The small firms that build handling and assembly machines keep asking us for a compact two-jaw air gripper. Their trouble is the approach: with ordinary jaws they pay for an extra slide just to back the gripper away from the part. I want an angular gripper whose jaws each swing 90°, from upright to flat, so the machine can drive straight in. Where neighbours are close, they should be able to set a smaller opening, down to 40° a jaw. Plan on 1,000 a year. It's a mid-priced catalogue product, so cost matters, but not at the expense of a worn-out gripper in a customer's line.

At 6 bar it should grip with 157 N, both jaws together and parallel, measured 30 mm out from the jaw pivots, and carry 0.8 kg by friction. It should open or close within 0.2 s and work on anything from 1.5 to 7 bar. Keep it under 130 mm tall with the jaws upright, and the body within 65 x 50 mm, not counting sensor leads. It rides on light arms, so 650 g at most. Some machines stand in unheated halls: -35 to 80 °C (the sensors can have their own range) and IP43.

It must fit what customers already have: adaptor plates with M5 screws and 5 mm dowels on a 44 x 20 mm pattern, from the broad side or from below; fingers with two M5 screws 16 mm apart and a 4 mm dowel between them; M5 air fittings; and 4 mm round 24 V switches that report open and closed. We have a general machine shop and assembly benches, plus the usual outside suppliers for castings, forgings, mouldings, extrusions, sheet metal, springs, printed parts, heat treatment and plating.

---

**1. What the grip asks of each jaw**

With a friction of 0.2 and a safety factor of 4, 0.8 kg needs 0.8 × 9.81 × 4 / 0.2 = 157 N, which agrees with the brief. Each jaw gives half, so its pivot sees 78.5 N × 30 mm = 2.4 N m.

The structure has a harder case. If a part sits off centre, one finger touches first and takes the whole piston force, possibly at 7 bar. I size the moving parts for that.

**2. Turning a short stroke into 90° and a strong closed grip**

One piston on the centre line drives both jaws, so they move together. Three linkages are possible.

- **Rack between two pinions.** A 25 mm cylinder with a 10 mm rod closes with 247 N at 6 bar. The pinion radius is then 157 × 30 / 247 = 19 mm and the stroke 30 mm. The rack rises 30 mm past the pivots, so they must sink by 16 mm more and the cylinder grows by 11 mm. The gripper would be about 141 mm tall, over the limit.
- **Crank and long link.** Swinging 45° either side of level on an 18.8 mm stroke, the crank is 13.3 mm long, with an arm of only 9.4 mm at closure. That grips with 77 N, half the target. Set level at closure, it would give 155 N before friction, still short, and stand at dead centre when open.
- **Slot cam.** A roller moves on an upright line 9 mm inside the pivot, in a radial slot in the jaw. The arm is 9 mm / cos² of the slot's angle.

I take the cam. With the jaws parallel, the roller is 12 mm below the pivot, the slot stands at 53.1° and the arm is 25 mm. A lift of 18.8 mm swings the jaw 90.2°. The arm falls to 9 mm at mid swing, where little force is needed.

The grip is 247 × 25 / 30 = 206 N before friction. A 20 mm cylinder with the same rod would give 118 N, so the bore is 25 mm.

**3. Guiding a crosshead that can be pushed sideways**

With equal loads the two cams' side thrusts cancel. With one jaw loaded at 7 bar, the closing force is 289 N, the side thrust 289 × 12 / 9 = 385 N, and the roller carries 289 / 0.6 = 481 N.

A rod bush would be the usual guide, but the wall between cylinder and cam space is 6 mm thick and the rod seal fills most of it. I guide the moving group at its ends: shoes on the driver run in both cheeks of the body with 0.05 mm a side, and a PTFE band runs on the piston. The thrust and the off-centre pull lean the group the same way, so the shoes bear first at their upper edges and take (385 × 42.3 + 289 × 13) / 41.8 = 480 N, a mean of about 17 MPa on their two faces of 2 × 7 mm.

In gripping, the jaw's lower prong has the highest bending stress: 481 N × 7.3 mm on a section 6 wide and 3.1 deep gives about 360 MPa. Quenched and tempered 42CrMo4 yields at roughly twice that. Fatigue at the slot's round end, with notch and plating, has still to be worked out. With the part 30 mm out, the pivot pin carries at most 481 + 240 N, or 10 MPa over the jaw's 6 × 11.9 mm bore.

**4. One block for cylinder, cheeks and mounting faces**

The body is 6061-T6, 56 × 37 × 84 mm. A die casting would need a cored die for 1,000 a year, and its bore, slot and holes would still be machined. A simple extrusion die gives the two switch grooves for nothing, and milling does the rest.

The 12 mm jaw slot leaves 12.5 mm cheeks, each holding both 6 mm pivot pins. Beside the switch grooves the 25 mm bore's wall is 3.2 mm; only the drilled ends of the two air ports come closer, to 1.8 mm over a small spot.

Each M5 port enters the cylinder through a 1 mm hole. This throttles the stroke even on the first one after venting, when there is no compressed air ahead of the piston to brake it.

**5. Closing the top round moving jaws**

Each jaw has a hub, round about its pivot, that fills the cover's notch at every angle. The gaps are 0.4 mm at the hub, 0.34 mm at the flanks and 0.85 mm at the heel, all below the 1 mm wire of IP4X. Water that gets in leaves by a screened M5 breather at the floor of the cam space.

**6. An opening the customer can set**

An M5 × 25 screw stands in the rod and meets a steel bar under the cover. Its lock nut also clamps the driver to the rod. Set for the full opening, it stays 0.5 mm clear of the bar, and a polyurethane pad on the rod meets the cylinder's end and stops the stroke. Backed out 14 turns (11.2 mm), it stops each jaw at 30° and still has 5.4 mm of thread in the rod.

Setting it means removing two cover screws, the cover and the bar. I accept that, because it is done once per machine and keeps the top closed.

**7. Piston, sensing and leads**

The piston carries a 21 × 2 O-ring at 10% squeeze and a ferrite ring magnet, kept on by a brass disc that doesn't disturb its field. The switches sit 18.8 mm apart in height, one in each back groove. The grooves are widened at the top, so a switch lifts out with the gripper mounted. Leads run behind the body, away from the jaws; air hoses join the left face.

**Making, at 1,000 a year**

- Body: sawn from the profile, milled, hard anodised, cylinder honed last.
- Jaws: milled from 42CrMo4, hub and cam fork hardened, running faces ground, nickel plated.
- Driver: milled from the same steel, with shoes, forks and pin holes in one set-up so they stay in line.
- Rollers: 100Cr6, turned, hardened and ground.
- Rod (stainless 303), piston and plug (6061-T6), magnet disc (brass): turned from bar.
- Cover (DC01) and stop bar (450 HB wear steel): laser cut; the bar is ground flat.
- Bought: pins, screws, nuts, seals, wear band, magnet, pad, circlip, breather and switches.

**Assembly**

1. Fold the rod seal into the body from above.
2. On the bench, press the cam pins through driver and rollers; fit rod, stop screw and lock nut (4 N m), then the rod's O-ring.
3. Lower this group into the guide way.
4. Slide each jaw's fork over its roller; fit pivot pins and their set screws.
5. From below, fit pad, magnet disc, piston and nut (2 N m), then plug and circlip.
6. Fit switches, breather, stop bar and cover.

New piston seals go in from below; the rod seal needs the jaws, driver and piston out.

**Check against the brief**

- **Grip, 157 N:** to be tested. There is 206 N before friction and an estimated 170 N after it. Up to 59 N of drag at the piston is allowed. At 5° open the figure before friction is already down to 166 N, so fingers must be shaped to grip with the jaws parallel.
- **Payload, 0.8 kg:** follows the grip; to be tested.
- **Swing, 90° a jaw:** 90.2° at nominal sizes, but the cam's play of 0.035 mm to one side, at 11.3 mm from the pivot, takes 0.2° of it, and each 0.1 mm of lift lost to tolerances another 0.4°. These must be added up and the lift raised to suit; to be tested. The open jaw bars lie 7.5 mm below the cover's top, but the hubs rise 2.5 mm and the screw heads 4 mm above it.
- **Opening down to 40°:** the angle is met, 30°; the stop isn't yet shown to be strong enough, as it has no cushion. The worst blow, with long fingers on the first stroke after venting, is estimated at 2.5 kN and is to be tested; such machines should use a soft-start valve. That blow would stress the 9 × 2.8 mm bar to between 1,120 and 1,490 MPa, for a span of 21 to 28 mm between the screw heads, and 450 HB steel yields near 1,200. The bar must become thicker or the stop get a cushion.
- **0.2 s:** to be tested; estimated at 0.07 to 0.14 s for 9.2 cm³ through the 1 mm hole.
- **1.5 to 7 bar:** to be tested at the low end, where the closing force is only 62 N and seal drag counts most.
- **Height and body:** met, 114 mm of 130, and 56 × 40 mm of 65 × 50 with the breather's head.
- **Mass, 650 g:** met on estimate. The budget is 520 g; adding up the pieces gives nearer 570 g.
- **-35 to 80 °C:** to be tested; plain nitrile is usually rated only to -30 °C, 5 °C short, so the three O-rings and the rod seal are ordered in low-temperature nitrile. The pad and the grease still need a grade for -35 °C.
- **IP43:** gaps met, spray to be tested.
- **Mounting, fingers, ports, switches:** sizes met: M5 screws on 44 × 20 mm with 5 mm dowels, M5 at 16 mm with a 4 mm dowel between, M5 ports, 4.2 mm grooves. The front's dowels stand midway between its screw rows; the buyer has yet to confirm that the plates match.
- **Life:** not shown. Shoes, cams and seals need an endurance test, for a number of cycles to be agreed with the buyer.
- **Cost:** not costed; quotes are needed before release.

The cam doesn't lock. If the air fails, the grip goes, unless the machine has a pilot check valve. The manual must call for that valve, in the line to the upper port, wherever a falling part could hurt someone. It must also call for a hand vent between valve and gripper, because the jaws then stay clamped with the supply off.

design.py (build123d, millimetres) builds the pieces and their assembly, and ends with product, the parts list, where each made piece names the folder of its shop programs. Its other words: bodies: what moves as one, the first standing still; joins: how the copies of a body hold; joints: a tree, each at 0 in the pose drawn; holds_by: the pair that keeps a setting, or hand, or load; flexible: thin and springy; stops: copies that meet at the end of a range; loops: pins that close a linkage; cables: drawn only; order: each copy with the way it comes from, and how far; show: about six seconds of the product at work; along: threaded on before the wire is fixed; yearly: how many are made in a year; spec: the ratings, loads, sizes and flows of such a product; drives: what moves each axis; tools: tool points with their payload; tolerances: datums, sizes and fits that matter, by piece.

FILE: design.py
"""Two-jaw 180 degree pneumatic angular gripper, 25 mm bore, double acting, with a slot cam."""

from math import atan2, cos, degrees, hypot, radians, sin, tan

from build123d import *


# Body
WIDTH, DEPTH, HEIGHT = 56, 37, 84
EDGE = 0.3  # broken edges and lead-ins
PROFILE_R = 0.4  # corners of the extruded profile
SLOT_W = 12
PIVOT_X, PIVOT_Z, PIVOT_D, PIVOT_L = 22, 71, 6, 36
HEEL_R = 6
SLOT_FLOOR = PIVOT_Z - HEEL_R - 0.3
RECESS_L, RECESS_R, RECESS_FLOOR = 49.4, 4.25, 50  # room for driver and cam forks; its lips lie 0.85 from the heels
GUIDE_L, GUIDE_W = 19, 16.4  # guide way in both cheeks, whose ends take the cam's side thrust
DRAIN_Z, DRAIN_DEPTH, BREATHER_L = RECESS_FLOOR + 1.5, 10.5, 4  # M5 port in the back face, which drains the recess or takes purge air

# Cylinder, from the base up
MOUTH_D, MOUTH_H = 27, 4.9  # centring recess; the plug has 0.3 of end play, so that the circlip always seats
CLIP_Z, CLIP_T, CLIP_GROOVE_D, CLIP_GROOVE_W = 2, 1.2, 28.4, 1.3  # DIN 472 for a 27 bore
BORE_D, BORE_TOP = 25, 44
LEAD_IN, LEAD_ANGLE = 0.4, 30  # cone at each edge that a seal passes
LEAD_L = LEAD_IN / tan(radians(LEAD_ANGLE))
CUP_D, CUP_H, CUP_SEAT_H, CUP_LAND = 14, 2.8, 3.2, 1.5  # groove for a 10 x 14 seal and wiper ring
CUP_TOP = BORE_TOP + CUP_LAND + CUP_SEAT_H
WIPER_H, WIPER_HOLE_D = 1.2, 12  # the ring is folded in, and hooked out, from the cam's side
ROD_HOLE_D = 10.5  # clear of the rod, which is guided by the driver and the piston

# Threads: pitch and tap drill
PITCH = {2: 0.4, 4: 0.7, 5: 0.8}
TAP_DRILL = {4: 3.3, 5: 4.2}
RUN_OUT, REAM_RUN_OUT, DRILL_POINT = 3, 0.6, 140  # drilled ends of tapped and reamed holes

# Air ports M5 x 0.8 in the left face, as (y, z)
PORT_OPEN, PORT_CLOSE = (-5.5, 10.5), (5.5, 41.5)
PORT_M, PORT_DEPTH = 5, 6
PORT_DRILLED = 14  # the tap drill runs on to near the cylinder
PASSAGE_D, PASSAGE_DEPTH = 1, 18  # fixed throttle, which limits the speed even with no air behind the piston

# Direct mounting pattern: M5 screws and ISO 8734 dowels
MOUNT_X, MOUNT_Y, MOUNT_Z = 44, 20, 32
MOUNT_M, MOUNT_DEPTH = 5, 10
DOWEL_D, DOWEL_DEPTH, DOWEL_DRILL = 5, 5, 4.8
FACE_SCREWS = [(i * MOUNT_X / 2, MOUNT_Z + j * MOUNT_Y / 2) for i in (-1, 1) for j in (-1, 1)]
FACE_DOWELS = [(i * MOUNT_X / 2, MOUNT_Z) for i in (-1, 1)]
BASE_SCREWS = [(i * MOUNT_X / 2, -i * MOUNT_Y / 2) for i in (-1, 1)]
BASE_DOWELS = [(i * MOUNT_X / 2, i * MOUNT_Y / 2) for i in (-1, 1)]

# C-slots for 4 mm round switches in the back face
GROOVE_X, GROOVE_D, GROOVE_MOUTH = 8, 4.2, 3
GROOVE_Y = DEPTH / 2 - 2.6
WINDOW_W, WINDOW_L = 5, 22  # wider mouth at the top, where a switch lifts out while base and cover stay on

# Cover, and the screws in the top face
COVER_T, NOTCH_X, NOTCH_W, COVER_R = 1, 11.2, 12.6, 0.5
COVER_M, COVER_SCREW_L, COVER_HOLE_D, COVER_SCREW_Y = 4, 12, 4.3, 14
COVER_THREAD = COVER_SCREW_L + 0.5
COVER_SCREWS = [(0, j * COVER_SCREW_Y) for j in (-1, 1)]
SET_M, SET_L, SET_Y = 4, 8, 12  # set screws on the pivot pins
SET_SCREWS = [(i * PIVOT_X, j * SET_Y) for i in (-1, 1) for j in (-1, 1)]

# Stop bar, let into the top face under the cover and held by its screws
STOP_BAR_L, STOP_BAR_W, STOP_BAR_T, STOP_BAR_PLAY = 34, 9, 2.8, 0.4

# Jaw, about its pivot, +x toward the middle of the gripper
JAW_T, JAW_L = 12.5, 43
JAW_W = SLOT_W - 0.08  # ground flanks, guided by the slot's walls
JAW_FACE = JAW_T - HEEL_R
JAW_BORE = PIVOT_D + 0.03  # greased running fit on the bought, hardened pin
HUB_R, SHOULDER_R = 16.5, 3
FINGER_Z, FINGER_PITCH, FINGER_M, FINGER_DOWEL = 29, 8, 5, 4

# Slot cam: the effective arm is 25 mm when closed and 9 mm at mid swing
CAM_ARM, CAM_DROP = 9, 12  # roller inside and below the pivot with the jaws parallel
CAM_ANGLE = degrees(atan2(CAM_DROP, CAM_ARM))
CAM_X, CAM_Z = PIVOT_X - CAM_ARM, PIVOT_Z - CAM_DROP
CAM_SLOT_W, CAM_SLOT_ROOT = 6, 5.7
TONGUE_W, TIP_R, ROOT_R = 6, 0.5, 0.5  # the jaw's cam fork
PRONG_BACK, PRONG_ANGLE = 5, 60  # the back of the lower prong passes inside the recess's lip
CAM_PIN_D, CAM_PIN_L, CAM_PIN_HOLE = 4, 11.8, 3.98  # DIN 5402 needle, pressed into both cheeks of the fork
ROLLER_D, ROLLER_BORE, ROLLER_EDGE = CAM_SLOT_W - 0.04, CAM_PIN_D + 0.03, 0.2
SWING = 90  # rated, for each jaw
LIFT, OVERTRAVEL = 18.8, 0.4  # piston travel to open, and past parallel
JAW_RANGE = [CAM_ANGLE - degrees(atan2(CAM_DROP - lift, CAM_ARM)) for lift in (-OVERTRAVEL, LIFT)]  # about -0.9 to 90.2

# Driver, about the middle between its pins
DRIVER_W, DRIVER_WEB, FORK_W = SLOT_W - 0.1, 10, TONGUE_W + 0.6
DRIVER_FOOT, DRIVER_DECK, DECK_R = -8, -2.2, 5.5  # the deck dips under the jaws' hubs
EYE_R, ARM_ANGLE = 3.5, 40  # the arms' slope clears the heels, and leads the shoes into the guide way
RELIEF_R = EYE_R + 0.3  # room for the eyes in the jaw's flanks
SHOE_L, SHOE_W, SHOE_TOP = GUIDE_L - 0.1, GUIDE_W - 0.4, -0.5  # greased shoes on both cheeks, chamfered at the top

# Stop screw: it stands in the rod, and its nut both locks it and clamps the driver on the rod
STOP_M, STOP_L, STOP_HOLE_D = 5, 25, 5.3
STOP_GAP = 0.5  # to the stop bar at the full opening
STOP_TURNS = 14  # backed out so far, it ends the opening at 30 degrees a jaw
STOP_TOP = HEIGHT - STOP_BAR_T - STOP_GAP - LIFT

# Piston stack
PISTON_D, PISTON_DISC, PISTON_BORE = BORE_D - 0.4, 8.4, 6  # only seal and wear band touch the cylinder
PISTON_RING, PISTON_GROOVE_D, PISTON_GROOVE_W, PISTON_GROOVE_Z = (21, 2), 21.4, 2.6, 2.5  # 10% squeeze
PISTON_RING_STRETCH = (PISTON_GROOVE_D + BORE_D) / 2 - sum(PISTON_RING)  # as it sits in its groove
BAND_T, BAND_H, BAND_GAP = 1.55, 2.5, 1.5  # PTFE guide strip
BAND_GROOVE_D, BAND_GROOVE_W, BAND_GROOVE_Z = BORE_D - 2 * BAND_T - 0.04, BAND_H + 0.1, 6.1
MAGNET_D, MAGNET_BORE, MAGNET_H = 23, 15, 3
PISTON_HUB_D, PISTON_H = MAGNET_BORE - 0.2, PISTON_DISC + MAGNET_H + 0.2  # the nut clamps the hub and spares the magnet
HOLDER_D, HOLDER_T = 23, 1.5
PAD_D, PAD_BORE, PAD_T = 15, 9.5, 1.5  # meets the cylinder's end, and leaves three quarters of the piston open to the air
NUT_M, NUT_AF, NUT_H = 5, 8, 4.7
PISTON_Z = BORE_TOP - LIFT - PAD_T - HOLDER_T - PISTON_H
MAGNET_Z = PISTON_Z + PISTON_DISC

# Piston rod, from its lower shoulder
ROD_NOMINAL = 10
ROD_D = ROD_NOMINAL - 0.02  # 10 f8 for the seal
ROD_Z = PISTON_Z + PISTON_H + HOLDER_T
SOCKET_W, SOCKET_L, SOCKET_H, SOCKET_R = 8, ROD_D + 0.05, 2.5, 1.8  # the driver's socket centres the rod's end and keys its flats
FLATS_AF, FLATS_H = SOCKET_W - 0.1, SOCKET_H + 0.2  # they also take an 8 mm spanner
ROD_L = CAM_Z + DRIVER_FOOT + SOCKET_H - ROD_Z
STOP_THREAD = 18
SPIGOT_D, SPIGOT_L, TAIL_L, TAIL_NECK_D, NECK_L = PISTON_BORE - 0.04, 11, 18.3, 3.9, 1.6  # through the piston
ROD_RING, ROD_GROOVE_D, ROD_GROOVE_W, ROD_GROOVE_Z = (4.5, 1), 4.5, 1.5, -5
THREAD_LEAD = 0.7

# Bore plug, from its underside
PLUG_Z = CLIP_Z + CLIP_T
PLUG_H = PISTON_Z - OVERTRAVEL - PLUG_Z
FLANGE_D, FLANGE_H = MOUTH_D - 0.2, 1.4
PLUG_D, PLUG_LAND, PLUG_BOSS_D = BORE_D - 0.06, 6.1, 16
PLUG_RING, PLUG_GROOVE_D, PLUG_GROOVE_W, PLUG_GROOVE_Z = (22.5, 1.5), 22.7, 2, 3.8
NUT_ROOM_D, PLUG_FLOOR = 12, 1.3

# Switches and their leads
SWITCH_D, SWITCH_L, SWITCH_RIB, SWITCH_PROUD = 4, 20, 2.8, 4.5
SWITCH_SCREW_M, SWITCH_SCREW_L, SWITCH_END = 2, 4, 7.5  # clamp screw and lead outlet from the middle
SWITCH_Y = GROOVE_Y + 0.16  # jacked against the groove's lips
SWITCHES = [(-GROOVE_X, MAGNET_Z + MAGNET_H / 2), (GROOVE_X, MAGNET_Z + MAGNET_H / 2 + LIFT)]
CABLE_D, CONNECTOR_D = 2.4, 9
CONNECTORS = [(4, 32), (4, 44)]
LEAD_WAYS = [[], [([2, 31, 27], [-1, 0.5, -0.5]), ([-6, 36, 16], [0, 0.4, -1])]]  # the upper lead loops down

UP = (Align.CENTER, Align.CENTER, Align.MIN)
DOWN = (Align.CENTER, Align.CENTER, Align.MAX)


def polar(length, angle, start=(0, 0)):
    return start[0] + length * cos(radians(angle)), start[1] + length * sin(radians(angle))


def on_cam(along, below=0):
    """A point of the jaw by its distance along the cam slot from the pivot, and below the slot's middle."""
    return polar(below, -CAM_ANGLE - 90, polar(along, -CAM_ANGLE))


def turned(outline):
    """A solid of revolution about z from (diameter, z) corners."""
    with BuildPart() as part:
        with BuildSketch(Plane.XZ):
            Polygon(*[(d / 2, z) for d, z in outline], align=None)
        revolve(axis=Axis.Z)
    return part.part


def blind_hole(d, depth, drill, beyond, lead=0):
    """A tapped or reamed hole down from z = 0, with its drilled end."""
    end = depth + beyond
    mouth = [(d + 2 * lead, 0), (d, -lead)] if lead else [(d, 0)]
    return turned([(0, 0), *mouth, (d, -depth), (drill, -depth), (drill, -end), (0, -end - drill / 2 / tan(radians(DRILL_POINT / 2)))])


def groove(outer, root, middle, width):
    """The four corners of a seal groove, going up."""
    return [(outer, middle - width / 2), (root, middle - width / 2), (root, middle + width / 2), (outer, middle + width / 2)]


def body_section():
    """The extruded profile."""
    with BuildSketch() as section:
        Rectangle(WIDTH, DEPTH)
        # Switch grooves
        with Locations((-GROOVE_X, GROOVE_Y), (GROOVE_X, GROOVE_Y)):
            Circle(GROOVE_D / 2, mode=Mode.SUBTRACT)
            Rectangle(GROOVE_MOUTH, GROOVE_D, align=(Align.CENTER, Align.MIN), mode=Mode.SUBTRACT)
        fillet([v for v in section.vertices() if abs(v.Y) > GROOVE_Y + PROFILE_R], PROFILE_R)
    return section.sketch


def guide_outline(stock=0):
    """The guide way, with a round run-out for the cutter behind each of its four guiding faces."""
    with BuildSketch() as outline:
        Rectangle(GUIDE_L - 2 * stock, GUIDE_W)
        with GridLocations(GUIDE_L - 2 * RECESS_R, 0, 2, 1):
            SlotCenterToCenter(GUIDE_W, 2 * (RECESS_R - stock), rotation=90)
    return outline.sketch


def stop_bar_seat():
    with BuildSketch() as outline:
        SlotOverall(STOP_BAR_L + STOP_BAR_PLAY, STOP_BAR_W + STOP_BAR_PLAY, rotation=90)
    return outline.sketch


def make_body():
    cylinder = turned([
        (0, 0), (MOUTH_D + 2 * EDGE, 0), (MOUTH_D, EDGE),
        *groove(MOUTH_D, CLIP_GROOVE_D, CLIP_Z + CLIP_GROOVE_W / 2, CLIP_GROOVE_W),
        (MOUTH_D, MOUTH_H), (BORE_D + 2 * LEAD_IN, MOUTH_H), (BORE_D, MOUTH_H + LEAD_L), (BORE_D, BORE_TOP),
        (ROD_HOLE_D, BORE_TOP), (ROD_HOLE_D, CUP_TOP - CUP_SEAT_H), (CUP_D, CUP_TOP - CUP_SEAT_H), (CUP_D, CUP_TOP), (WIPER_HOLE_D, CUP_TOP),
        (WIPER_HOLE_D, RECESS_FLOOR - EDGE), (WIPER_HOLE_D + 2 * EDGE, RECESS_FLOOR), (0, RECESS_FLOOR)])
    mount = blind_hole(MOUNT_M, MOUNT_DEPTH, TAP_DRILL[MOUNT_M], RUN_OUT)
    dowel = blind_hole(DOWEL_D, DOWEL_DEPTH, DOWEL_DRILL, REAM_RUN_OUT, EDGE)
    port = blind_hole(PORT_M, PORT_DEPTH, TAP_DRILL[PORT_M], PORT_DRILLED - PORT_DEPTH)
    cover_thread = blind_hole(COVER_M, COVER_THREAD, TAP_DRILL[COVER_M], RUN_OUT)
    drain = blind_hole(PORT_M, PORT_DEPTH, TAP_DRILL[PORT_M], DRAIN_DEPTH - PORT_DEPTH)
    section, guide_way, bar_seat = body_section(), guide_outline(), stop_bar_seat()
    with BuildPart() as body:
        with BuildSketch():
            RectangleRounded(WIDTH, DEPTH, PROFILE_R)
        extrude(amount=HEIGHT)
        chamfer(body.edges().group_by(Axis.Z)[0], EDGE)
        extrude(section, HEIGHT, mode=Mode.INTERSECT)
        # Jaw slot
        with Locations((0, 0, SLOT_FLOOR)):
            Box(WIDTH, SLOT_W, HEIGHT - SLOT_FLOOR, align=UP, mode=Mode.SUBTRACT)
        chamfer(body.edges().filter_by(Axis.X).group_by(Axis.Z)[-1].sort_by(Axis.Y)[1:-1], EDGE)
        # Cam recess
        with BuildSketch(Plane.XY.offset(RECESS_FLOOR)):
            RectangleRounded(RECESS_L, SLOT_W, RECESS_R)
        extrude(amount=SLOT_FLOOR - RECESS_FLOOR, mode=Mode.SUBTRACT)
        # Guide way and the stop bar's seat
        extrude(Plane.XY.offset(RECESS_FLOOR) * guide_way, HEIGHT - RECESS_FLOOR, mode=Mode.SUBTRACT)
        extrude(Plane.XY.offset(HEIGHT) * bar_seat, -STOP_BAR_T, mode=Mode.SUBTRACT)
        # Cylinder, with the seats of circlip, plug and rod seal
        add(cylinder, mode=Mode.SUBTRACT)
        # Pivot holes, in line through both cheeks
        for face in (Plane.XZ.offset(DEPTH / 2), Plane((0, DEPTH / 2, 0), x_dir=(-1, 0, 0), z_dir=(0, 1, 0))):
            with Locations(face), Locations((-PIVOT_X, PIVOT_Z), (PIVOT_X, PIVOT_Z)):
                CounterSinkHole(PIVOT_D / 2, PIVOT_D / 2 + EDGE, DEPTH / 2, 90)
        # Mounting pattern in the front face
        with Locations(Plane.XZ.offset(DEPTH / 2)):
            with Locations(*FACE_SCREWS):
                add(mount, mode=Mode.SUBTRACT)
            with Locations(*FACE_DOWELS):
                add(dowel, mode=Mode.SUBTRACT)
        # Mounting pattern in the base
        with Locations(*BASE_SCREWS):
            add(mount, rotation=(180, 0, 0), mode=Mode.SUBTRACT)
        with Locations(*BASE_DOWELS):
            add(dowel, rotation=(180, 0, 0), mode=Mode.SUBTRACT)
        # Ports, each with its passage into one end of the cylinder
        with Locations(*[Location((-WIDTH / 2, y, z), (0, -90, 0)) for y, z in (PORT_OPEN, PORT_CLOSE)]):
            add(port, mode=Mode.SUBTRACT)
            Hole(PASSAGE_D / 2, PASSAGE_DEPTH)
        # Threads for the cover screws and the set screws
        with Locations((0, 0, HEIGHT)):
            with Locations(*COVER_SCREWS):
                add(cover_thread, mode=Mode.SUBTRACT)
            with Locations(*SET_SCREWS):
                Hole(SET_M / 2, HEIGHT - PIVOT_Z)
        # Drain port
        with Locations(Location((0, DEPTH / 2, DRAIN_Z), (-90, 0, 0))):
            add(drain, mode=Mode.SUBTRACT)
        # Windows of the switch grooves
        with BuildSketch(Plane.XZ.offset(-DEPTH / 2)):
            with Locations((-GROOVE_X, HEIGHT), (GROOVE_X, HEIGHT)):
                SlotCenterToCenter(2 * WINDOW_L, WINDOW_W, rotation=90)
        extrude(amount=DEPTH / 2 - GROOVE_Y, mode=Mode.SUBTRACT)
    return body.part


def jaw_blank(shoulder_r):
    """Finger bar, heel and hub, seen along the pivot."""
    back = polar(PRONG_BACK, -90 - PRONG_ANGLE)
    with BuildSketch() as blank:
        # The hub is round about the pivot, and keeps the cover's notch shut through the whole swing
        Circle(HUB_R)
        Polygon((0, 0), back, polar(2 * HUB_R, -PRONG_ANGLE, back), (2 * HUB_R, HUB_R + 1), (0, HUB_R + 1), align=None, mode=Mode.INTERSECT)
        Circle(HEEL_R)
        with Locations((-HEEL_R, 0)):
            Rectangle(JAW_T, JAW_L, align=Align.MIN)
        fillet([blank.vertices().sort_by_distance(corner)[0] for corner in ((JAW_FACE, HUB_R), (0, -HEEL_R))], shoulder_r)
    return blank.sketch


def jaw_outline(slot_w=CAM_SLOT_W):
    blank = jaw_blank(SHOULDER_R)
    with BuildSketch() as outline:
        add(blank)
        # Cam slot
        SlotCenterPoint(on_cam(HUB_R), on_cam(CAM_SLOT_ROOT + slot_w / 2), slot_w, mode=Mode.SUBTRACT)
        fillet([v for v in outline.vertices() if v.Y < -HEEL_R and abs(hypot(v.X, v.Y) - HUB_R) < 0.01], TIP_R)
    return outline.sketch


def relief_outline():
    """The step round the heel and along the path of the driver's eye; its other edges lie outside the jaw."""
    beyond = HUB_R + 1
    with BuildSketch() as outline:
        Polygon(on_cam(0), on_cam(0, HEEL_R), on_cam(-HEEL_R, HEEL_R), on_cam(-HEEL_R, HUB_R), on_cam(beyond, HUB_R),
                on_cam(beyond, -RELIEF_R), on_cam(CAM_ARM, -RELIEF_R), on_cam(CAM_ARM), align=None)
        Circle(HEEL_R, mode=Mode.SUBTRACT)
        SlotCenterPoint(on_cam(HUB_R), on_cam(CAM_ARM), 2 * RELIEF_R)
        fillet(outline.vertices().sort_by_distance(on_cam(HEEL_R, RELIEF_R / 2))[0], 2 * ROOT_R)
    return outline.sketch


def jaw_relief(side):
    """What is cut from one flank to leave the tongue."""
    outline = Plane.XZ.offset(-side * TONGUE_W / 2) * relief_outline()
    with BuildPart() as relief:
        extrude(outline, JAW_W, dir=(0, side, 0))
        fillet(relief.faces().sort_by(Axis((0, 0, 0), (0, side, 0)))[0].edges(), ROOT_R)
    return relief.part


def make_jaw():
    outline, reliefs = jaw_outline(), [jaw_relief(side) for side in (-1, 1)]
    with BuildPart() as jaw:
        extrude(Plane.XZ * outline, JAW_W / 2, both=True)
        # Tongue that runs in the driver's fork
        add(reliefs, mode=Mode.SUBTRACT)
        # Lead-in round both flanks
        flanks = jaw.faces().filter_by(Plane.XZ).sort_by(Axis.Y)
        chamfer(flanks[0].edges() + flanks[-1].edges(), EDGE)
        # Pivot bore
        with Locations(*[Location((0, -side * JAW_W / 2, 0), (side * 90, 0, 0)) for side in (-1, 1)]):
            CounterSinkHole(JAW_BORE / 2, JAW_BORE / 2 + EDGE, JAW_W, 90)
        # Finger mount: a dowel between two screws
        with Locations(Location((JAW_FACE, 0, FINGER_Z), (0, 90, 0))):
            CounterSinkHole(FINGER_DOWEL / 2, FINGER_DOWEL / 2 + EDGE, JAW_T, 90)
        with Locations(Plane.YZ), Locations((0, FINGER_Z - FINGER_PITCH), (0, FINGER_Z + FINGER_PITCH)):
            Hole(FINGER_M / 2)
    return jaw.part


def cover_outline():
    with BuildSketch() as outline:
        Rectangle(WIDTH, DEPTH)
        with Locations((-WIDTH / 2, 0), (WIDTH / 2, 0)):
            Rectangle(WIDTH - 2 * NOTCH_X, NOTCH_W, mode=Mode.SUBTRACT)
        fillet(outline.vertices(), COVER_R)
    return outline.sketch


def make_cover():
    outline = cover_outline()
    with BuildPart() as cover:
        extrude(outline, COVER_T)
        with Locations(*COVER_SCREWS):
            Hole(COVER_HOLE_D / 2)
    return cover.part


def stop_bar_outline():
    with BuildSketch() as outline:
        SlotOverall(STOP_BAR_L, STOP_BAR_W, rotation=90)
        for x, y in COVER_SCREWS:
            SlotCenterPoint((x, 2 * y), (x, y), COVER_HOLE_D, mode=Mode.SUBTRACT)
        ends = outline.vertices().group_by(Axis.Y)
        fillet(ends[0] + ends[-1], COVER_R)
    return outline.sketch


def make_stop_bar():
    # Bridges the jaw slot and takes the stop screw's blow; its forked ends lie under the cover screws' heads
    outline = stop_bar_outline()
    with BuildPart() as bar:
        extrude(outline, STOP_BAR_T)
    return bar.part


def driver_outline():
    """Two eyes on rising arms, seen along the pins."""
    eye = (CAM_X, 0)
    tangent = polar(EYE_R, ARM_ANGLE - 90, eye)
    foot = (tangent[0] - (tangent[1] - DRIVER_FOOT) / tan(radians(ARM_ANGLE)), DRIVER_FOOT)
    half = [foot, tangent, eye, (CAM_X, DRIVER_DECK)]
    with BuildSketch() as outline:
        Polygon(*half, *[(-x, z) for x, z in half[::-1]], align=None)
        with GridLocations(2 * CAM_X, 0, 2, 1):
            Circle(EYE_R)
        fillet([v for v in outline.vertices() if abs(v.X) < CAM_X and abs(v.Y - DRIVER_DECK) < 0.01], DECK_R)
    return outline.sketch


def make_driver():
    # Crosshead with a fork for each jaw and a guide shoe on each cheek
    outline = driver_outline()
    with BuildPart() as driver:
        extrude(Plane.XZ * outline, DRIVER_W / 2, both=True)
        # Shoes
        with BuildSketch(Plane.XZ):
            add(outline)
            x = SHOE_L / 2
            Polygon((-x, DRIVER_FOOT), (x, DRIVER_FOOT), (x, SHOE_TOP), (0, SHOE_TOP + x), (-x, SHOE_TOP), align=None, mode=Mode.INTERSECT)
        extrude(amount=SHOE_W / 2, both=True)
        # Forks and pin holes
        with PolarLocations(DRIVER_WEB / 2, 2):
            Box(CAM_X, FORK_W, -2 * DRIVER_FOOT, align=(Align.MIN, Align.CENTER, Align.CENTER), mode=Mode.SUBTRACT)
        with Locations(Plane.XZ.offset(DRIVER_W / 2)), GridLocations(2 * CAM_X, 0, 2, 1):
            CounterSinkHole(CAM_PIN_HOLE / 2, CAM_PIN_HOLE / 2 + EDGE, counter_sink_angle=90)
        # Socket for the rod
        with BuildSketch(Plane.XY.offset(DRIVER_FOOT)):
            RectangleRounded(SOCKET_W, SOCKET_L, SOCKET_R)
        extrude(amount=SOCKET_H, mode=Mode.SUBTRACT)
        chamfer(driver.faces().sort_by(Axis.Z)[0].inner_wires()[0].edges(), EDGE)
        Hole(STOP_HOLE_D / 2)
    return driver.part


def make_roller():
    # Runs on the cam pin and in the jaw's slot
    with BuildPart() as roller:
        Cylinder(ROLLER_D / 2, TONGUE_W, align=UP)
        chamfer(roller.edges().filter_by(GeomType.CIRCLE), ROLLER_EDGE)
        Hole(ROLLER_BORE / 2)
        chamfer(roller.edges().filter_by(GeomType.CIRCLE).group_by(SortBy.RADIUS)[0], EDGE)
    return roller.part


def make_rod():
    # Cold-drawn bar: tail and sealed spigot for the piston, flats for the driver and a thread for the stop screw
    neck = -SPIGOT_L - NECK_L
    blank = turned([
        (0, -TAIL_L), (NUT_M - 2 * THREAD_LEAD, -TAIL_L), (NUT_M, THREAD_LEAD - TAIL_L), (NUT_M, neck),
        (TAIL_NECK_D, neck), (TAIL_NECK_D, -SPIGOT_L), (SPIGOT_D - 2 * EDGE, -SPIGOT_L), (SPIGOT_D, EDGE - SPIGOT_L),
        *groove(SPIGOT_D, ROD_GROOVE_D, ROD_GROOVE_Z, ROD_GROOVE_W), (SPIGOT_D, 0),
        (ROD_D - 2 * LEAD_IN, 0), (ROD_D, LEAD_L), (ROD_D, ROD_L - EDGE), (ROD_D - 2 * EDGE, ROD_L), (0, ROD_L)])
    thread = blind_hole(STOP_M, STOP_THREAD, TAP_DRILL[STOP_M], RUN_OUT)
    with BuildPart() as rod:
        add(blank)
        with Locations((0, 0, ROD_L)):
            add(thread, mode=Mode.SUBTRACT)
            with PolarLocations(FLATS_AF / 2, 2):
                Box(ROD_D, ROD_D, FLATS_H, align=(Align.MIN, Align.CENTER, Align.MAX), mode=Mode.SUBTRACT)
    return rod.part


def make_piston():
    # Disc with grooves for seal and wear band, and a hub for the magnet
    return turned([
        (PISTON_BORE, 0), (PISTON_D - 2 * EDGE, 0), (PISTON_D, EDGE),
        *groove(PISTON_D, PISTON_GROOVE_D, PISTON_GROOVE_Z, PISTON_GROOVE_W),
        *groove(PISTON_D, BAND_GROOVE_D, BAND_GROOVE_Z, BAND_GROOVE_W),
        (PISTON_D, PISTON_DISC - EDGE), (PISTON_D - 2 * EDGE, PISTON_DISC), (PISTON_HUB_D, PISTON_DISC),
        (PISTON_HUB_D, PISTON_H - EDGE), (PISTON_HUB_D - 2 * EDGE, PISTON_H),
        (PISTON_BORE + 2 * LEAD_IN, PISTON_H), (PISTON_BORE, PISTON_H - LEAD_L)])


def make_holder():
    # Clamped between rod and piston; keeps the magnet on
    with BuildPart() as holder:
        Cylinder(HOLDER_D / 2, HOLDER_T, align=UP)
        Hole(PISTON_BORE / 2)
        chamfer(holder.edges().group_by(Axis.Z)[-1], EDGE)
    return holder.part


def make_plug():
    # Its boss stops the piston and leaves a ring of air open to the lower port
    return turned([
        (0, 0), (FLANGE_D - 2 * EDGE, 0), (FLANGE_D, EDGE), (FLANGE_D, FLANGE_H), (PLUG_D, FLANGE_H),
        *groove(PLUG_D, PLUG_GROOVE_D, PLUG_GROOVE_Z, PLUG_GROOVE_W),
        (PLUG_D, PLUG_LAND - EDGE), (PLUG_D - 2 * EDGE, PLUG_LAND), (PLUG_BOSS_D, PLUG_LAND),
        (PLUG_BOSS_D, PLUG_H - EDGE), (PLUG_BOSS_D - 2 * EDGE, PLUG_H),
        (NUT_ROOM_D, PLUG_H), (NUT_ROOM_D, PLUG_FLOOR), (0, PLUG_FLOOR)])


# Bought parts


def make_ring(outer, bore, height):
    with BuildPart() as ring:
        Cylinder(outer / 2, height, align=UP)
        Hole(bore / 2)
    return ring.part


def make_o_ring(bore, cord, stretch=0):
    with BuildPart() as ring:
        Torus((bore + stretch + cord) / 2, cord / 2)
    return ring.part


def make_rod_seal():
    # U-cup with its back on z = 0 and its lips spread, and a wiper lip above
    spread, lip, middle = 0.5, 1.4, (ROD_NOMINAL + CUP_D) / 2
    inner, outer = ROD_NOMINAL - spread, CUP_D + spread
    return turned([
        (ROD_NOMINAL + spread, 0), (ROD_NOMINAL, -CUP_H / 2), (inner, EDGE - CUP_H), (ROD_NOMINAL, -CUP_H), (ROD_NOMINAL + lip, -CUP_H),
        (middle, -CUP_H / 2), (CUP_D - lip, -CUP_H), (CUP_D, -CUP_H), (outer, EDGE - CUP_H), (CUP_D, -CUP_H / 3), (CUP_D, 0),
        (WIPER_HOLE_D - 0.2, 0), (ROD_NOMINAL + spread, WIPER_H), (ROD_NOMINAL - spread / 2, WIPER_H)])


def make_wear_band():
    # Split ring, as it lies in its groove
    with BuildPart() as band:
        Cylinder(BAND_GROOVE_D / 2 + BAND_T, BAND_H)
        Hole(BAND_GROOVE_D / 2)
        Box(BAND_GAP, BORE_D, BAND_H, align=(Align.CENTER, Align.MIN, Align.CENTER), mode=Mode.SUBTRACT)
    return band.part


def make_breather():
    head_h, bore, screen_t, mesh = 3, 3.2, 0.4, 0.7
    with BuildPart() as breather:
        with BuildSketch():
            RegularPolygon(NUT_AF / 2, 6, major_radius=False)
        extrude(amount=head_h)
        Cylinder(PORT_M / 2, BREATHER_L, align=DOWN)
        chamfer(breather.edges().group_by(Axis.Z)[0], PORT_M / 10)
        with Locations((0, 0, head_h - screen_t)):
            Cylinder(bore / 2, head_h + BREATHER_L, align=DOWN, mode=Mode.SUBTRACT)
        with GridLocations(1.2 * mesh, 1.2 * mesh, 3, 3):
            Hole(mesh / 2)
    return breather.part


def make_circlip():
    # DIN 472, as it sits in its groove
    band, offset, lug_r, eye_d, gap = 2.3, 0.6, 2.3, 2, 20
    radius = CLIP_GROOVE_D / 2
    with BuildPart() as clip:
        with BuildSketch():
            Circle(radius)
            with Locations((offset, 0)):
                Circle(radius - band, mode=Mode.SUBTRACT)
            Polygon((0, 0), polar(2 * radius, -gap), polar(2 * radius, gap), align=None, mode=Mode.SUBTRACT)
            with Locations(*[polar(MOUTH_D / 2 - lug_r - 0.1, angle) for angle in (-gap, gap)]):
                Circle(lug_r)
                Circle(eye_d / 2, mode=Mode.SUBTRACT)
        extrude(amount=CLIP_T)
    return clip.part


def make_pin(d, length):
    with BuildPart() as pin:
        Cylinder(d / 2, length, align=UP)
        chamfer(pin.edges().filter_by(GeomType.CIRCLE), d / 10)
    return pin.part


def make_cover_screw():
    head_d, head_h, key, socket = 7, 4, 3, 2.2
    with BuildPart() as screw:
        Cylinder(head_d / 2, head_h, align=UP)
        Cylinder(COVER_M / 2, COVER_SCREW_L, align=DOWN)
        ends = screw.edges().group_by(Axis.Z)
        chamfer(ends[0] + ends[-1], COVER_M / 10)
        with BuildSketch(Plane.XY.offset(head_h)):
            RegularPolygon(key / 2, 6, major_radius=False)
        extrude(amount=-socket, mode=Mode.SUBTRACT)
    return screw.part


def make_set_screw(d, length):
    with BuildPart() as screw:
        Cylinder(d / 2, length, align=DOWN)
        chamfer(screw.edges().group_by(Axis.Z)[0], 0.12 * d)
        with BuildSketch():
            RegularPolygon(d / 4, 6, major_radius=False)
        extrude(amount=-d / 2, mode=Mode.SUBTRACT)
    return screw.part


def make_nut():
    corners, bevel = NUT_AF / cos(radians(30)) + 0.1, 0.5
    crown = turned([(0, 0), (NUT_AF - 0.2, 0), (corners, bevel), (corners, NUT_H - bevel), (NUT_AF - 0.2, NUT_H), (0, NUT_H)])
    with BuildPart() as nut:
        with BuildSketch():
            RegularPolygon(NUT_AF / 2, 6, major_radius=False)
        extrude(amount=NUT_H)
        add(crown, mode=Mode.INTERSECT)
        Hole(NUT_M / 2)
    return nut.part


def make_switch():
    # Round body, a rib in the groove's mouth, a clamp screw at the top and an angled outlet at the bottom
    with BuildPart() as switch:
        with BuildSketch():
            Circle(SWITCH_D / 2)
            Rectangle(SWITCH_RIB, DEPTH / 2 - SWITCH_Y, align=(Align.CENTER, Align.MIN))
        extrude(amount=SWITCH_L / 2, both=True)
        with Locations((0, 0, -SWITCH_END)):
            Box(SWITCH_RIB, SWITCH_PROUD, SWITCH_L - 2 * SWITCH_END, align=(Align.CENTER, Align.MIN, Align.CENTER))
        with Locations(Plane.XZ), Locations((0, SWITCH_END)):
            Hole(SWITCH_SCREW_M / 2)
    return switch.part


def make_connector():
    # M8 plug to IEC 61076-2-104, keyed by its three pins; the lead enters at z = 0
    length, floor = 28, 22
    shell = turned([(0, 0), (4.5, 0), (5.5, 6), (CONNECTOR_D, 8), (CONNECTOR_D, 20), (8, 20), (8, length), (6, length), (6, floor), (0, floor)])
    with BuildPart() as connector:
        add(shell)
        with Locations((0, 0, floor)), PolarLocations(1.7, 3, angular_range=270):
            Cylinder(0.5, 5, align=UP)
    return connector.part

if __name__ == "__main__":
    jaw, roller, nut, switch, connector = make_jaw(), make_roller(), make_nut(), make_switch(), make_connector()
    pivot_pin, cam_pin = make_pin(PIVOT_D, PIVOT_L), make_pin(CAM_PIN_D, CAM_PIN_L)
    cover_screw, set_screw, switch_screw = make_cover_screw(), make_set_screw(SET_M, SET_L), make_set_screw(SWITCH_SCREW_M, SWITCH_SCREW_L)
    assembly = Compound(children=[
        Location((0, 0, 0)) * make_body(),  # Body-1
        Location((-PIVOT_X, 0, PIVOT_Z)) * jaw,  # Jaw-1
        Location((PIVOT_X, 0, PIVOT_Z), (0, 0, 180)) * jaw,  # Jaw-2
        *[Location((x, PIVOT_L / 2, PIVOT_Z), (90, 0, 0)) * pivot_pin for x in (-PIVOT_X, PIVOT_X)],  # Pivot pin
        *[Location((x, y, PIVOT_Z + PIVOT_D / 2 + SET_L)) * set_screw for x, y in SET_SCREWS],  # Pivot set screw
        Location((0, 0, HEIGHT - STOP_BAR_T)) * make_stop_bar(),  # Stop bar-1
        Location((0, 0, HEIGHT)) * make_cover(),  # Cover-1
        *[Location((x, y, HEIGHT + COVER_T)) * cover_screw for x, y in COVER_SCREWS],  # Cover screw
        Location((0, 0, CAM_Z)) * make_driver(),  # Driver-1
        *[Location((x, CAM_PIN_L / 2, CAM_Z), (90, 0, 0)) * cam_pin for x in (-CAM_X, CAM_X)],  # Cam pin
        *[Location((x, TONGUE_W / 2, CAM_Z), (90, 0, 0)) * roller for x in (-CAM_X, CAM_X)],  # Cam roller
        Location((0, 0, ROD_Z)) * make_rod(),  # Piston rod-1
        Location((0, 0, STOP_TOP)) * make_set_screw(STOP_M, STOP_L),  # Stop screw-1
        Location((0, 0, CAM_Z + DRIVER_DECK)) * nut,  # Lock nut-1
        Location((0, 0, CUP_TOP)) * make_rod_seal(),  # Rod seal-1
        Location((0, DEPTH / 2, DRAIN_Z), (-90, 0, 0)) * make_breather(),  # Drain breather-1
        Location((0, 0, ROD_Z)) * make_ring(PAD_D, PAD_BORE, PAD_T),  # Shock pad-1
        Location((0, 0, PISTON_Z + PISTON_H)) * make_holder(),  # Magnet holder-1
        Location((0, 0, MAGNET_Z)) * make_ring(MAGNET_D, MAGNET_BORE, MAGNET_H),  # Magnet ring-1
        Location((0, 0, PISTON_Z)) * make_piston(),  # Piston-1
        Location((0, 0, PISTON_Z + PISTON_GROOVE_Z)) * make_o_ring(*PISTON_RING, PISTON_RING_STRETCH),  # Piston seal-1
        Location((0, 0, PISTON_Z + BAND_GROOVE_Z)) * make_wear_band(),  # Wear band-1
        Location((0, 0, ROD_Z + ROD_GROOVE_Z)) * make_o_ring(*ROD_RING),  # Rod O-ring-1
        Location((0, 0, PISTON_Z - NUT_H)) * nut,  # Piston nut-1
        Location((0, 0, PLUG_Z)) * make_plug(),  # Bore plug-1
        Location((0, 0, PLUG_Z + PLUG_GROOVE_Z)) * make_o_ring(*PLUG_RING),  # Plug O-ring-1
        Location((0, 0, CLIP_Z)) * make_circlip(),  # Circlip-1
        *[Location((x, SWITCH_Y, z)) * switch for x, z in SWITCHES],  # Position sensor
        *[Location((x, GROOVE_Y - GROOVE_D / 2 + SWITCH_SCREW_L, z + SWITCH_END), (-90, 0, 0)) * switch_screw for x, z in SWITCHES],  # Sensor screw
        *[Location((x, y, CONNECTOR_D / 2), (0, 90, 0)) * connector for x, y in CONNECTORS],  # Sensor plug
    ])

STROKE_FORCE = {"closing": 247, "opening": 295}  # N at 6 bar
GRIP_FORCE = 157  # N rated, both jaws together and parallel; the cam gives 206 before friction, and about 170 after seals and pins
GRIP_POINT = [JAW_FACE - PIVOT_X, 0, PIVOT_Z + 30]
SLOT_X, SLOT_Z = polar(1, CAM_ANGLE)

product = {
    "name": "Two-jaw 180 degree pneumatic angular gripper, 25 mm bore",
    "yearly": 1000,
    "pieces": {
        "Body": {"folder": "body", "material": "aluminium 6061-T6", "finish": "#5f6e28 anodised"},
        "Jaw": {"folder": "jaw", "material": "alloy steel 42CrMo4", "finish": "#bcc4c6 nickel"},
        "Cover": {"folder": "cover", "material": "steel DC01", "finish": "#626d70 steel"},
        "Stop bar": {"folder": "stop_bar", "material": "wear steel 450 HB", "finish": "#626d70 steel"},
        "Driver": {"folder": "driver", "material": "alloy steel 42CrMo4", "finish": "#bcc4c6 nickel"},
        "Cam roller": {"folder": "cam_roller", "material": "bearing steel 100Cr6", "finish": "steel"},
        "Piston rod": {"folder": "piston_rod", "material": "stainless steel 303", "finish": "stainless steel",
                       "threads": [{"male": False, "d": STOP_M, "pitch": PITCH[STOP_M], "from": [0, 0, ROD_L], "to": [0, 0, ROD_L - STOP_THREAD]},
                                   {"male": True, "d": NUT_M, "pitch": PITCH[NUT_M], "from": [0, 0, -SPIGOT_L - NECK_L], "to": [0, 0, -TAIL_L]}]},
        "Piston": {"folder": "piston", "material": "aluminium 6061-T6", "finish": "aluminium"},
        "Magnet holder": {"folder": "magnet_holder", "material": "brass C360", "finish": "brass"},
        "Bore plug": {"folder": "bore_plug", "material": "aluminium 6061-T6", "finish": "aluminium"},
        "Pivot pin": {"bought": "DIN 6325 hardened dowel pin 6 m6 x 36", "material": "bearing steel 100Cr6", "finish": "steel", "grams": 8},
        "Cam pin": {"bought": "DIN 5402 hardened needle roller 4 x 11.8, G2, sort 0/-2", "material": "bearing steel 100Cr6", "finish": "steel", "grams": 1.2},
        "Pivot set screw": {"bought": "ISO4026 M4x8"},  # with medium locking compound
        "Cover screw": {"bought": "ISO4762 M4x12", "finish": "blackened steel"},  # with medium locking compound
        "Piston nut": {"bought": "ISO4032 M5"},  # 2 N m, with medium locking compound
        "Stop screw": {"bought": "ISO4026 M5x25"},
        "Lock nut": {"bought": "ISO4032 M5"},  # 4 N m, with medium locking compound; the joint bears a moment of 5.5 N m before it lifts
        "Piston seal": {"bought": "O-ring 21 x 2, low-temperature NBR for -35 to 80 C", "material": "rubber NBR", "finish": "black rubber", "grams": 0.27},
        "Wear band": {"bought": "split piston guide ring for a 25 bore, 2.5 x 1.55, carbon-filled PTFE", "material": "PTFE", "finish": "#3a3a3a plastic", "grams": 0.6, "flexible": True},
        "Plug O-ring": {"bought": "O-ring 22.5 x 1.5, low-temperature NBR for -35 to 80 C", "material": "rubber NBR", "finish": "black rubber", "grams": 0.16},
        "Rod O-ring": {"bought": "O-ring 4.5 x 1, low-temperature NBR for -35 to 80 C", "material": "rubber NBR", "finish": "black rubber", "grams": 0.02},
        "Rod seal": {"bought": "pneumatic U-cup rod seal with wiper lip 10 x 14 x 2.8/4, low-temperature NBR for -35 to 80 C", "material": "rubber NBR", "finish": "black rubber", "grams": 0.3},
        "Drain breather": {"bought": "flat breather M5 with stainless wire screen, 0.7 mesh", "material": "brass C360", "finish": "nickel", "grams": 1.6,
                           "threads": [{"male": True, "d": PORT_M, "pitch": PITCH[PORT_M], "from": [0, 0, 0], "to": [0, 0, -BREATHER_L]}]},
        "Shock pad": {"bought": "polyurethane cushion washer 9.5 x 15 x 1.5, 90 Shore A", "material": "TPU", "finish": "#d9a441 rubber", "grams": 0.2},
        "Magnet ring": {"bought": "bonded ferrite ring magnet 23 x 15 x 3, axial", "material": "ferrite", "finish": "#4a3f3a plastic", "grams": 2.6},
        "Circlip": {"bought": "DIN 472 internal circlip 27 x 1.2", "material": "spring steel", "finish": "blackened steel", "grams": 1.8, "flexible": True},
        "Position sensor": {"bought": "magnetoresistive cylinder sensor for 4 mm C-slot, PNP, 24 V 100 mA, angled lead", "material": "PA6", "finish": "black plastic", "grams": 1,
                            "threads": [{"male": False, "d": SWITCH_SCREW_M, "pitch": PITCH[SWITCH_SCREW_M], "from": [0, SWITCH_D / 2, SWITCH_END], "to": [0, -SWITCH_D / 2, SWITCH_END]}]},
        "Sensor screw": {"bought": "ISO4026 M2x4"},
        "Sensor plug": {"bought": "M8 3-pin cable plug, moulded on the sensor's lead, 24 V", "material": "PVC", "finish": "black plastic", "grams": 4},
    },
    "bodies": {
        "frame": ["Body-1"],
        "piston": ["Piston-1", "Piston seal-1", "Magnet ring-1", "Magnet holder-1", "Shock pad-1", "Piston nut-1", "Piston rod-1",
                   "Wear band-1", "Rod O-ring-1", "Lock nut-1", "Driver-1",
                   "Cam pin-1", "Cam pin-2", "Cam roller-1", "Cam roller-2"],  # the rollers also turn on their pins
        "left jaw": ["Jaw-1"],
        "right jaw": ["Jaw-2"],
        "stop screw": ["Stop screw-1"],
    },
    "joins": [
        ["Cam pin-1", "Driver-1", "press"],
        ["Cam pin-2", "Driver-1", "press"],
        ["Shock pad-1", "Piston rod-1", "press"],  # stretched onto the rod by hand
        ["Circlip-1", "Body-1", "snap"],  # closed with pliers and let out into its groove
    ],
    "joints": [
        {"name": "piston", "type": "slide", "on": "frame", "moves": "piston", "at": [0, 0, BORE_TOP], "axis": [0, 0, 1], "range": [-OVERTRAVEL, LIFT]},
        {"name": "left jaw", "type": "hinge", "on": "frame", "moves": "left jaw", "at": [-PIVOT_X, 0, PIVOT_Z], "axis": [0, -1, 0], "range": JAW_RANGE},
        {"name": "right jaw", "type": "hinge", "on": "frame", "moves": "right jaw", "at": [PIVOT_X, 0, PIVOT_Z], "axis": [0, 1, 0], "range": JAW_RANGE},
        {"name": "opening stop", "type": "screw", "on": "piston", "moves": "stop screw", "at": [0, 0, STOP_TOP], "axis": [0, 0, 1],
         "pitch": PITCH[STOP_M], "range": [0, 360 * STOP_TURNS], "holds_by": ["Lock nut-1", "Stop screw-1"]},
    ],
    "loops": [
        {"between": ["left jaw", "piston"], "type": "slot", "at": [-CAM_X, 0, CAM_Z], "axis": [0, 1, 0], "along": [-SLOT_X, 0, SLOT_Z]},
        {"between": ["right jaw", "piston"], "type": "slot", "at": [CAM_X, 0, CAM_Z], "axis": [0, 1, 0], "along": [SLOT_X, 0, SLOT_Z]},
    ],
    # The stop screw is drawn set for the full opening. For a smaller one, take off cover and stop bar, open the jaws, slacken the lock nut and back the screw out:
    # 6.2 mm for 60 degrees a jaw, 8.6 for 45 and 11.1 for 30, where 5.5 of it are still in the rod. Smaller angles take a screw of 30 mm.
    "stops": [
        {"joint": "piston", "at": -OVERTRAVEL, "between": ["Piston-1", "Bore plug-1"]},
        {"joint": "piston", "at": LIFT, "between": ["Shock pad-1", "Body-1"]},
    ],
    # A cylinder has no short-time rating: rated is its closing force and peak its opening force
    "drives": [{"joint": "piston", "by": ["Body-1", "Piston-1"], "rated": STROKE_FORCE["closing"], "peak": STROKE_FORCE["opening"], "speed": 130, "brake": False}],
    # The payload hangs between the user's fingers on both jaws
    "tools": [{"on": "Jaw-1", "at": GRIP_POINT, "payload_kg": 0.8}],
    # Air: 1.5 to 7 bar from the host's four-way valve; the lower port opens, the upper one closes. The host's stop circuit works that valve.
    # Rail: 24 V DC from the host's input card, 10 mA a sensor and 100 mA at most on each output. No motor, brake or board.
    # Position sensor-1 (closed) and -2 (open): 3 x 0.14 mm2 each to Sensor plug-1 and -2; pin 1 +24 V, pin 3 0 V, pin 4 to a host input.
    "cables": [
        {"d": CABLE_D, "finish": "black rubber",
         "through": [["frame", [x, SWITCH_Y + SWITCH_PROUD, z - SWITCH_END], [0, 1, 0]],
                     *[["frame", *point] for point in way],
                     ["frame", [*end, CONNECTOR_D / 2], [1, 0, 0]]]}
        for (x, z), way, end in zip(SWITCHES, LEAD_WAYS, CONNECTORS)
    ],
    "order": [
        {"put": ["Body-1"]},
        {"put": ["Rod seal-1"], "from": [0, 0, 1], "travel": 45},
        {"group": "rod", "steps": [
            {"put": ["Driver-1"]},
            {"put": ["Cam roller-1", "Cam roller-2"], "from": [0, 0, 1], "travel": 15},  # a sprung pilot in the press's anvil centres each in its fork
            {"put": ["Cam pin-1", "Cam pin-2"], "from": [0, -1, 0], "travel": 20},  # each pushes the pilot out, and is pressed home against the anvil
            {"put": ["Piston rod-1"], "from": [0, 0, -1], "travel": 15},
            {"put": ["Stop screw-1"], "from": [0, 0, 1], "travel": 30},
            {"put": ["Lock nut-1"], "from": [0, 0, 1], "travel": 15},
            {"put": ["Rod O-ring-1"], "from": [0, 0, -1], "travel": 20}]},
        {"put": ["@rod"], "from": [0, 0, 1], "travel": 85},
        {"put": ["Jaw-1"], "path": [[-2 * SLOT_X, 0, 2 * SLOT_Z], [0, 0, 35]]},
        {"put": ["Jaw-2"], "path": [[2 * SLOT_X, 0, 2 * SLOT_Z], [0, 0, 35]]},
        {"put": ["Pivot pin-1", "Pivot pin-2"], "from": [0, -1, 0], "travel": 45},
        {"put": [f"Pivot set screw-{n}" for n in (1, 2, 3, 4)], "from": [0, 0, 1], "travel": 45},
        {"put": ["Shock pad-1"], "from": [0, 0, -1], "travel": 30},
        {"put": ["Magnet holder-1"], "from": [0, 0, -1], "travel": 30},
        {"group": "piston", "steps": [
            {"put": ["Piston-1"]},
            {"put": ["Piston seal-1"], "from": [0, 0, -1], "travel": 10},
            {"put": ["Wear band-1"], "from": [0, 0, 1], "travel": 10},
            {"put": ["Magnet ring-1"], "from": [0, 0, 1], "travel": 10}]},
        {"put": ["@piston"], "from": [0, 0, -1], "travel": 30},
        {"put": ["Piston nut-1"], "from": [0, 0, -1], "travel": 20},
        {"group": "plug", "steps": [
            {"put": ["Bore plug-1"]},
            {"put": ["Plug O-ring-1"], "from": [0, 0, 1], "travel": 10}]},
        {"put": ["@plug"], "from": [0, 0, -1], "travel": 20},
        {"put": ["Circlip-1"], "from": [0, 0, -1], "travel": 10},
        {"put": ["Position sensor-1", "Position sensor-2"], "from": [0, 0, -1], "travel": 55},
        {"put": ["Sensor screw-1", "Sensor screw-2"], "from": [0, 1, 0], "travel": 10},  # they come in the sensors and are only tightened
        {"put": ["Sensor plug-1", "Sensor plug-2"], "from": [1, 0, 0], "travel": 20},  # they come moulded on the sensors' leads
        {"put": ["Drain breather-1"], "from": [0, 1, 0], "travel": 10},
        {"put": ["Stop bar-1"], "from": [0, 0, 1], "travel": 35},
        {"put": ["Cover-1"], "from": [0, 0, 1], "travel": 35},
        {"put": ["Cover screw-1", "Cover screw-2"], "from": [0, 0, 1], "travel": 40},
    ],
    "show": [
        {"move": {"piston": LIFT}, "seconds": 1.5},
        {"move": {"piston": -OVERTRAVEL}, "seconds": 1.5},
        {"move": {"piston": LIFT / 2}, "seconds": 0.7},
        {"move": {"piston": 0}, "seconds": 0.7},
        {"move": {"piston": LIFT}, "seconds": 0.8},
        {"move": {"piston": 0}, "seconds": 0.8},
    ],
    # Bands lie on the sizes as drawn, and hold after coating. The placed faces set the ends of the stroke and the play of jaws, cam and driver
    "tolerances": {
        "Body": {"general": "ISO 2768-fH", "datums": [[MOUNT_X / 2, 0, 0], [0, BORE_D / 2, BORE_TOP / 2], [0, -DEPTH / 2, MOUNT_Z]],
                 "features": [{"at": [0, BORE_D / 2, BORE_TOP / 2], "size": "H8", "ra": 0.4},
                              {"at": [0, ROD_HOLE_D / 2, BORE_TOP + CUP_LAND / 2], "size": "H9", "position": 0.03},
                              {"at": [0, CUP_D / 2, CUP_TOP - CUP_SEAT_H / 2], "size": "H9", "ra": 1.6},
                              {"at": [0, (MOUTH_D + CLIP_GROOVE_D) / 4, CLIP_Z], "place": 0.03},
                              {"at": [COVER_HOLE_D / 2 + 1, COVER_SCREW_Y, HEIGHT - STOP_BAR_T], "place": 0.02},
                              *[{"at": [i * (RECESS_L + WIDTH) / 4, 0, SLOT_FLOOR], "place": 0.05} for i in (-1, 1)],
                              *[{"at": [CAM_X, j * SLOT_W / 2, PIVOT_Z], "place": 0.02} for j in (-1, 1)],
                              *[{"at": [i * GUIDE_L / 2, j * (SLOT_W + GUIDE_W) / 4, PIVOT_Z], "place": 0.02} for i in (-1, 1) for j in (-1, 1)],
                              *[{"at": [x, -SLOT_W / 2 - 2, PIVOT_Z], "d": PIVOT_D, "size": "H7", "position": 0.04} for x in (-PIVOT_X, PIVOT_X)],
                              *[{"at": [x, (DOWEL_DEPTH - DEPTH) / 2, z], "d": DOWEL_D, "size": "H7", "position": 0.04} for x, z in FACE_DOWELS],
                              *[{"at": [x, y, DOWEL_DEPTH / 2], "d": DOWEL_D, "size": "H7", "position": 0.04} for x, y in BASE_DOWELS]]},
        "Jaw": {"general": "ISO 2768-fH",
                "features": [{"at": [0, 0, 0], "d": JAW_BORE, "size": "H7", "ra": 0.4},
                             {"at": [0, 0, FINGER_Z], "d": FINGER_DOWEL, "size": "H7"},
                             *[{"at": [x, 0, z], "place": 0.01, "ra": 0.4} for x, z in (on_cam(CAM_DROP, j * CAM_SLOT_W / 2) for j in (-1, 1))],
                             *[{"at": [HUB_R / 2, j * JAW_W / 2, HEEL_R], "place": 0.01} for j in (-1, 1)]]},
        "Cam roller": {"general": "ISO 2768-fH",
                       "features": [{"at": [ROLLER_D / 2, 0, TONGUE_W / 2], "size": "h6", "ra": 0.4}, {"at": [ROLLER_BORE / 2, 0, TONGUE_W / 2], "size": "H7", "ra": 0.4}]},
        "Driver": {"general": "ISO 2768-fH",
                   "features": [*[{"at": [x, (FORK_W + DRIVER_W) / 4, 0], "d": CAM_PIN_HOLE, "size": "H6", "position": 0.04} for x in (-CAM_X, CAM_X)],
                                *[{"at": [i * SHOE_L / 2, j * (DRIVER_W + SHOE_W) / 4, DRIVER_DECK], "place": 0.02} for i in (-1, 1) for j in (-1, 1)],
                                *[{"at": [i * (SHOE_L / 2 + 1), j * DRIVER_W / 2, DRIVER_DECK], "place": 0.02} for i in (-1, 1) for j in (-1, 1)],
                                *[{"at": [i * SOCKET_W / 2, 0, DRIVER_FOOT + SOCKET_H / 2], "place": 0.02} for i in (-1, 1)],
                                *[{"at": [0, j * SOCKET_L / 2, DRIVER_FOOT + SOCKET_H / 2], "place": 0.02} for j in (-1, 1)]]},
        "Stop bar": {"general": "ISO 2768-mK", "features": [{"at": [0, 0, STOP_BAR_T], "place": 0.02}]},
        "Piston rod": {"general": "ISO 2768-fH",
                       "features": [{"at": [ROD_D / 2, 0, ROD_L / 2], "size": "h7", "ra": 0.4}, {"at": [SPIGOT_D / 2 + 1, 0, 0], "place": 0.03},
                                    {"at": [SPIGOT_D / 2, 0, -HOLDER_T], "size": "h8"}, {"at": [ROD_GROOVE_D / 2, 0, ROD_GROOVE_Z], "size": "h9", "ra": 1.6},
                                    *[{"at": [i * FLATS_AF / 2, 0, ROD_L - FLATS_H / 2], "place": 0.02} for i in (-1, 1)]]},
        "Piston": {"general": "ISO 2768-fH", "datums": [[PISTON_BORE, 0, 0], [PISTON_BORE / 2, 0, PISTON_H / 2]],
                   "features": [{"at": [PISTON_BORE, 0, PISTON_H], "place": 0.02}, {"at": [PISTON_BORE / 2, 0, PISTON_H / 2], "size": "H7"},
                                {"at": [PISTON_D / 2, 0, 2 * EDGE], "size": "h9"},
                                {"at": [PISTON_GROOVE_D / 2, 0, PISTON_GROOVE_Z], "size": [0, 0.04], "ra": 0.8},
                                {"at": [BAND_GROOVE_D / 2, 0, BAND_GROOVE_Z], "size": "h8"}]},
        "Magnet holder": {"general": "ISO 2768-fH", "datums": [[PISTON_BORE, 0, 0], [PISTON_BORE / 2, 0, HOLDER_T / 2]],
                          "features": [{"at": [PISTON_BORE, 0, HOLDER_T], "place": 0.02}, {"at": [PISTON_BORE / 2, 0, HOLDER_T / 2], "size": "H8"}]},
        "Bore plug": {"general": "ISO 2768-fH", "datums": [[NUT_ROOM_D / 2, 0, 0], [PLUG_D / 2, 0, FLANGE_H + 1]],
                      "features": [{"at": [(NUT_ROOM_D + PLUG_BOSS_D) / 4, 0, PLUG_H], "place": 0.02}, {"at": [PLUG_D / 2, 0, FLANGE_H + 1], "size": "h8"},
                                   {"at": [PLUG_GROOVE_D / 2, 0, PLUG_GROOVE_Z], "size": "h9", "ra": 1.6}]},
    },
    "spec": {
        "grams": 520,
        "size": [None, None, PIVOT_Z + JAW_L],
        "celsius": [-35, 80],
        "ip": 43,
        "volts": 24,  # the sensors only
        "work": [{"drive": "piston", "by": "fluid", "out": out, "travel": SWING, "rated": STROKE_FORCE["closing"]} for out in ("left jaw", "right jaw")],
        "loads": [{"in": "Body-1", "bar": 7},
                  {"on": "Jaw-1", "newtons": GRIP_FORCE / 2, "way": [-1, 0, 0], "at": GRIP_POINT},
                  {"on": "Jaw-2", "newtons": GRIP_FORCE / 2, "way": [1, 0, 0], "at": [-GRIP_POINT[0], *GRIP_POINT[1:]]}],
        "mates": [["Body-1", "M5"], ["Jaw-1", "M5"], ["Jaw-2", "M5"]],  # in use the body is bolted to the host, and fingers to the jaws
        # Each way ends blind in its chamber, and is vented by the port that fills it
        "flows": [
            {"of": "air", "bar": 6, "in": [1 - WIDTH / 2, *PORT_OPEN], "out": [BORE_D / 2 - 2, 0, PISTON_Z - 0.7], "bore": 1},
            {"of": "air", "bar": 6, "in": [1 - WIDTH / 2, *PORT_CLOSE], "out": [BORE_D / 2 - 2, 0, BORE_TOP - 0.7], "bore": 1},
        ],
    },
}
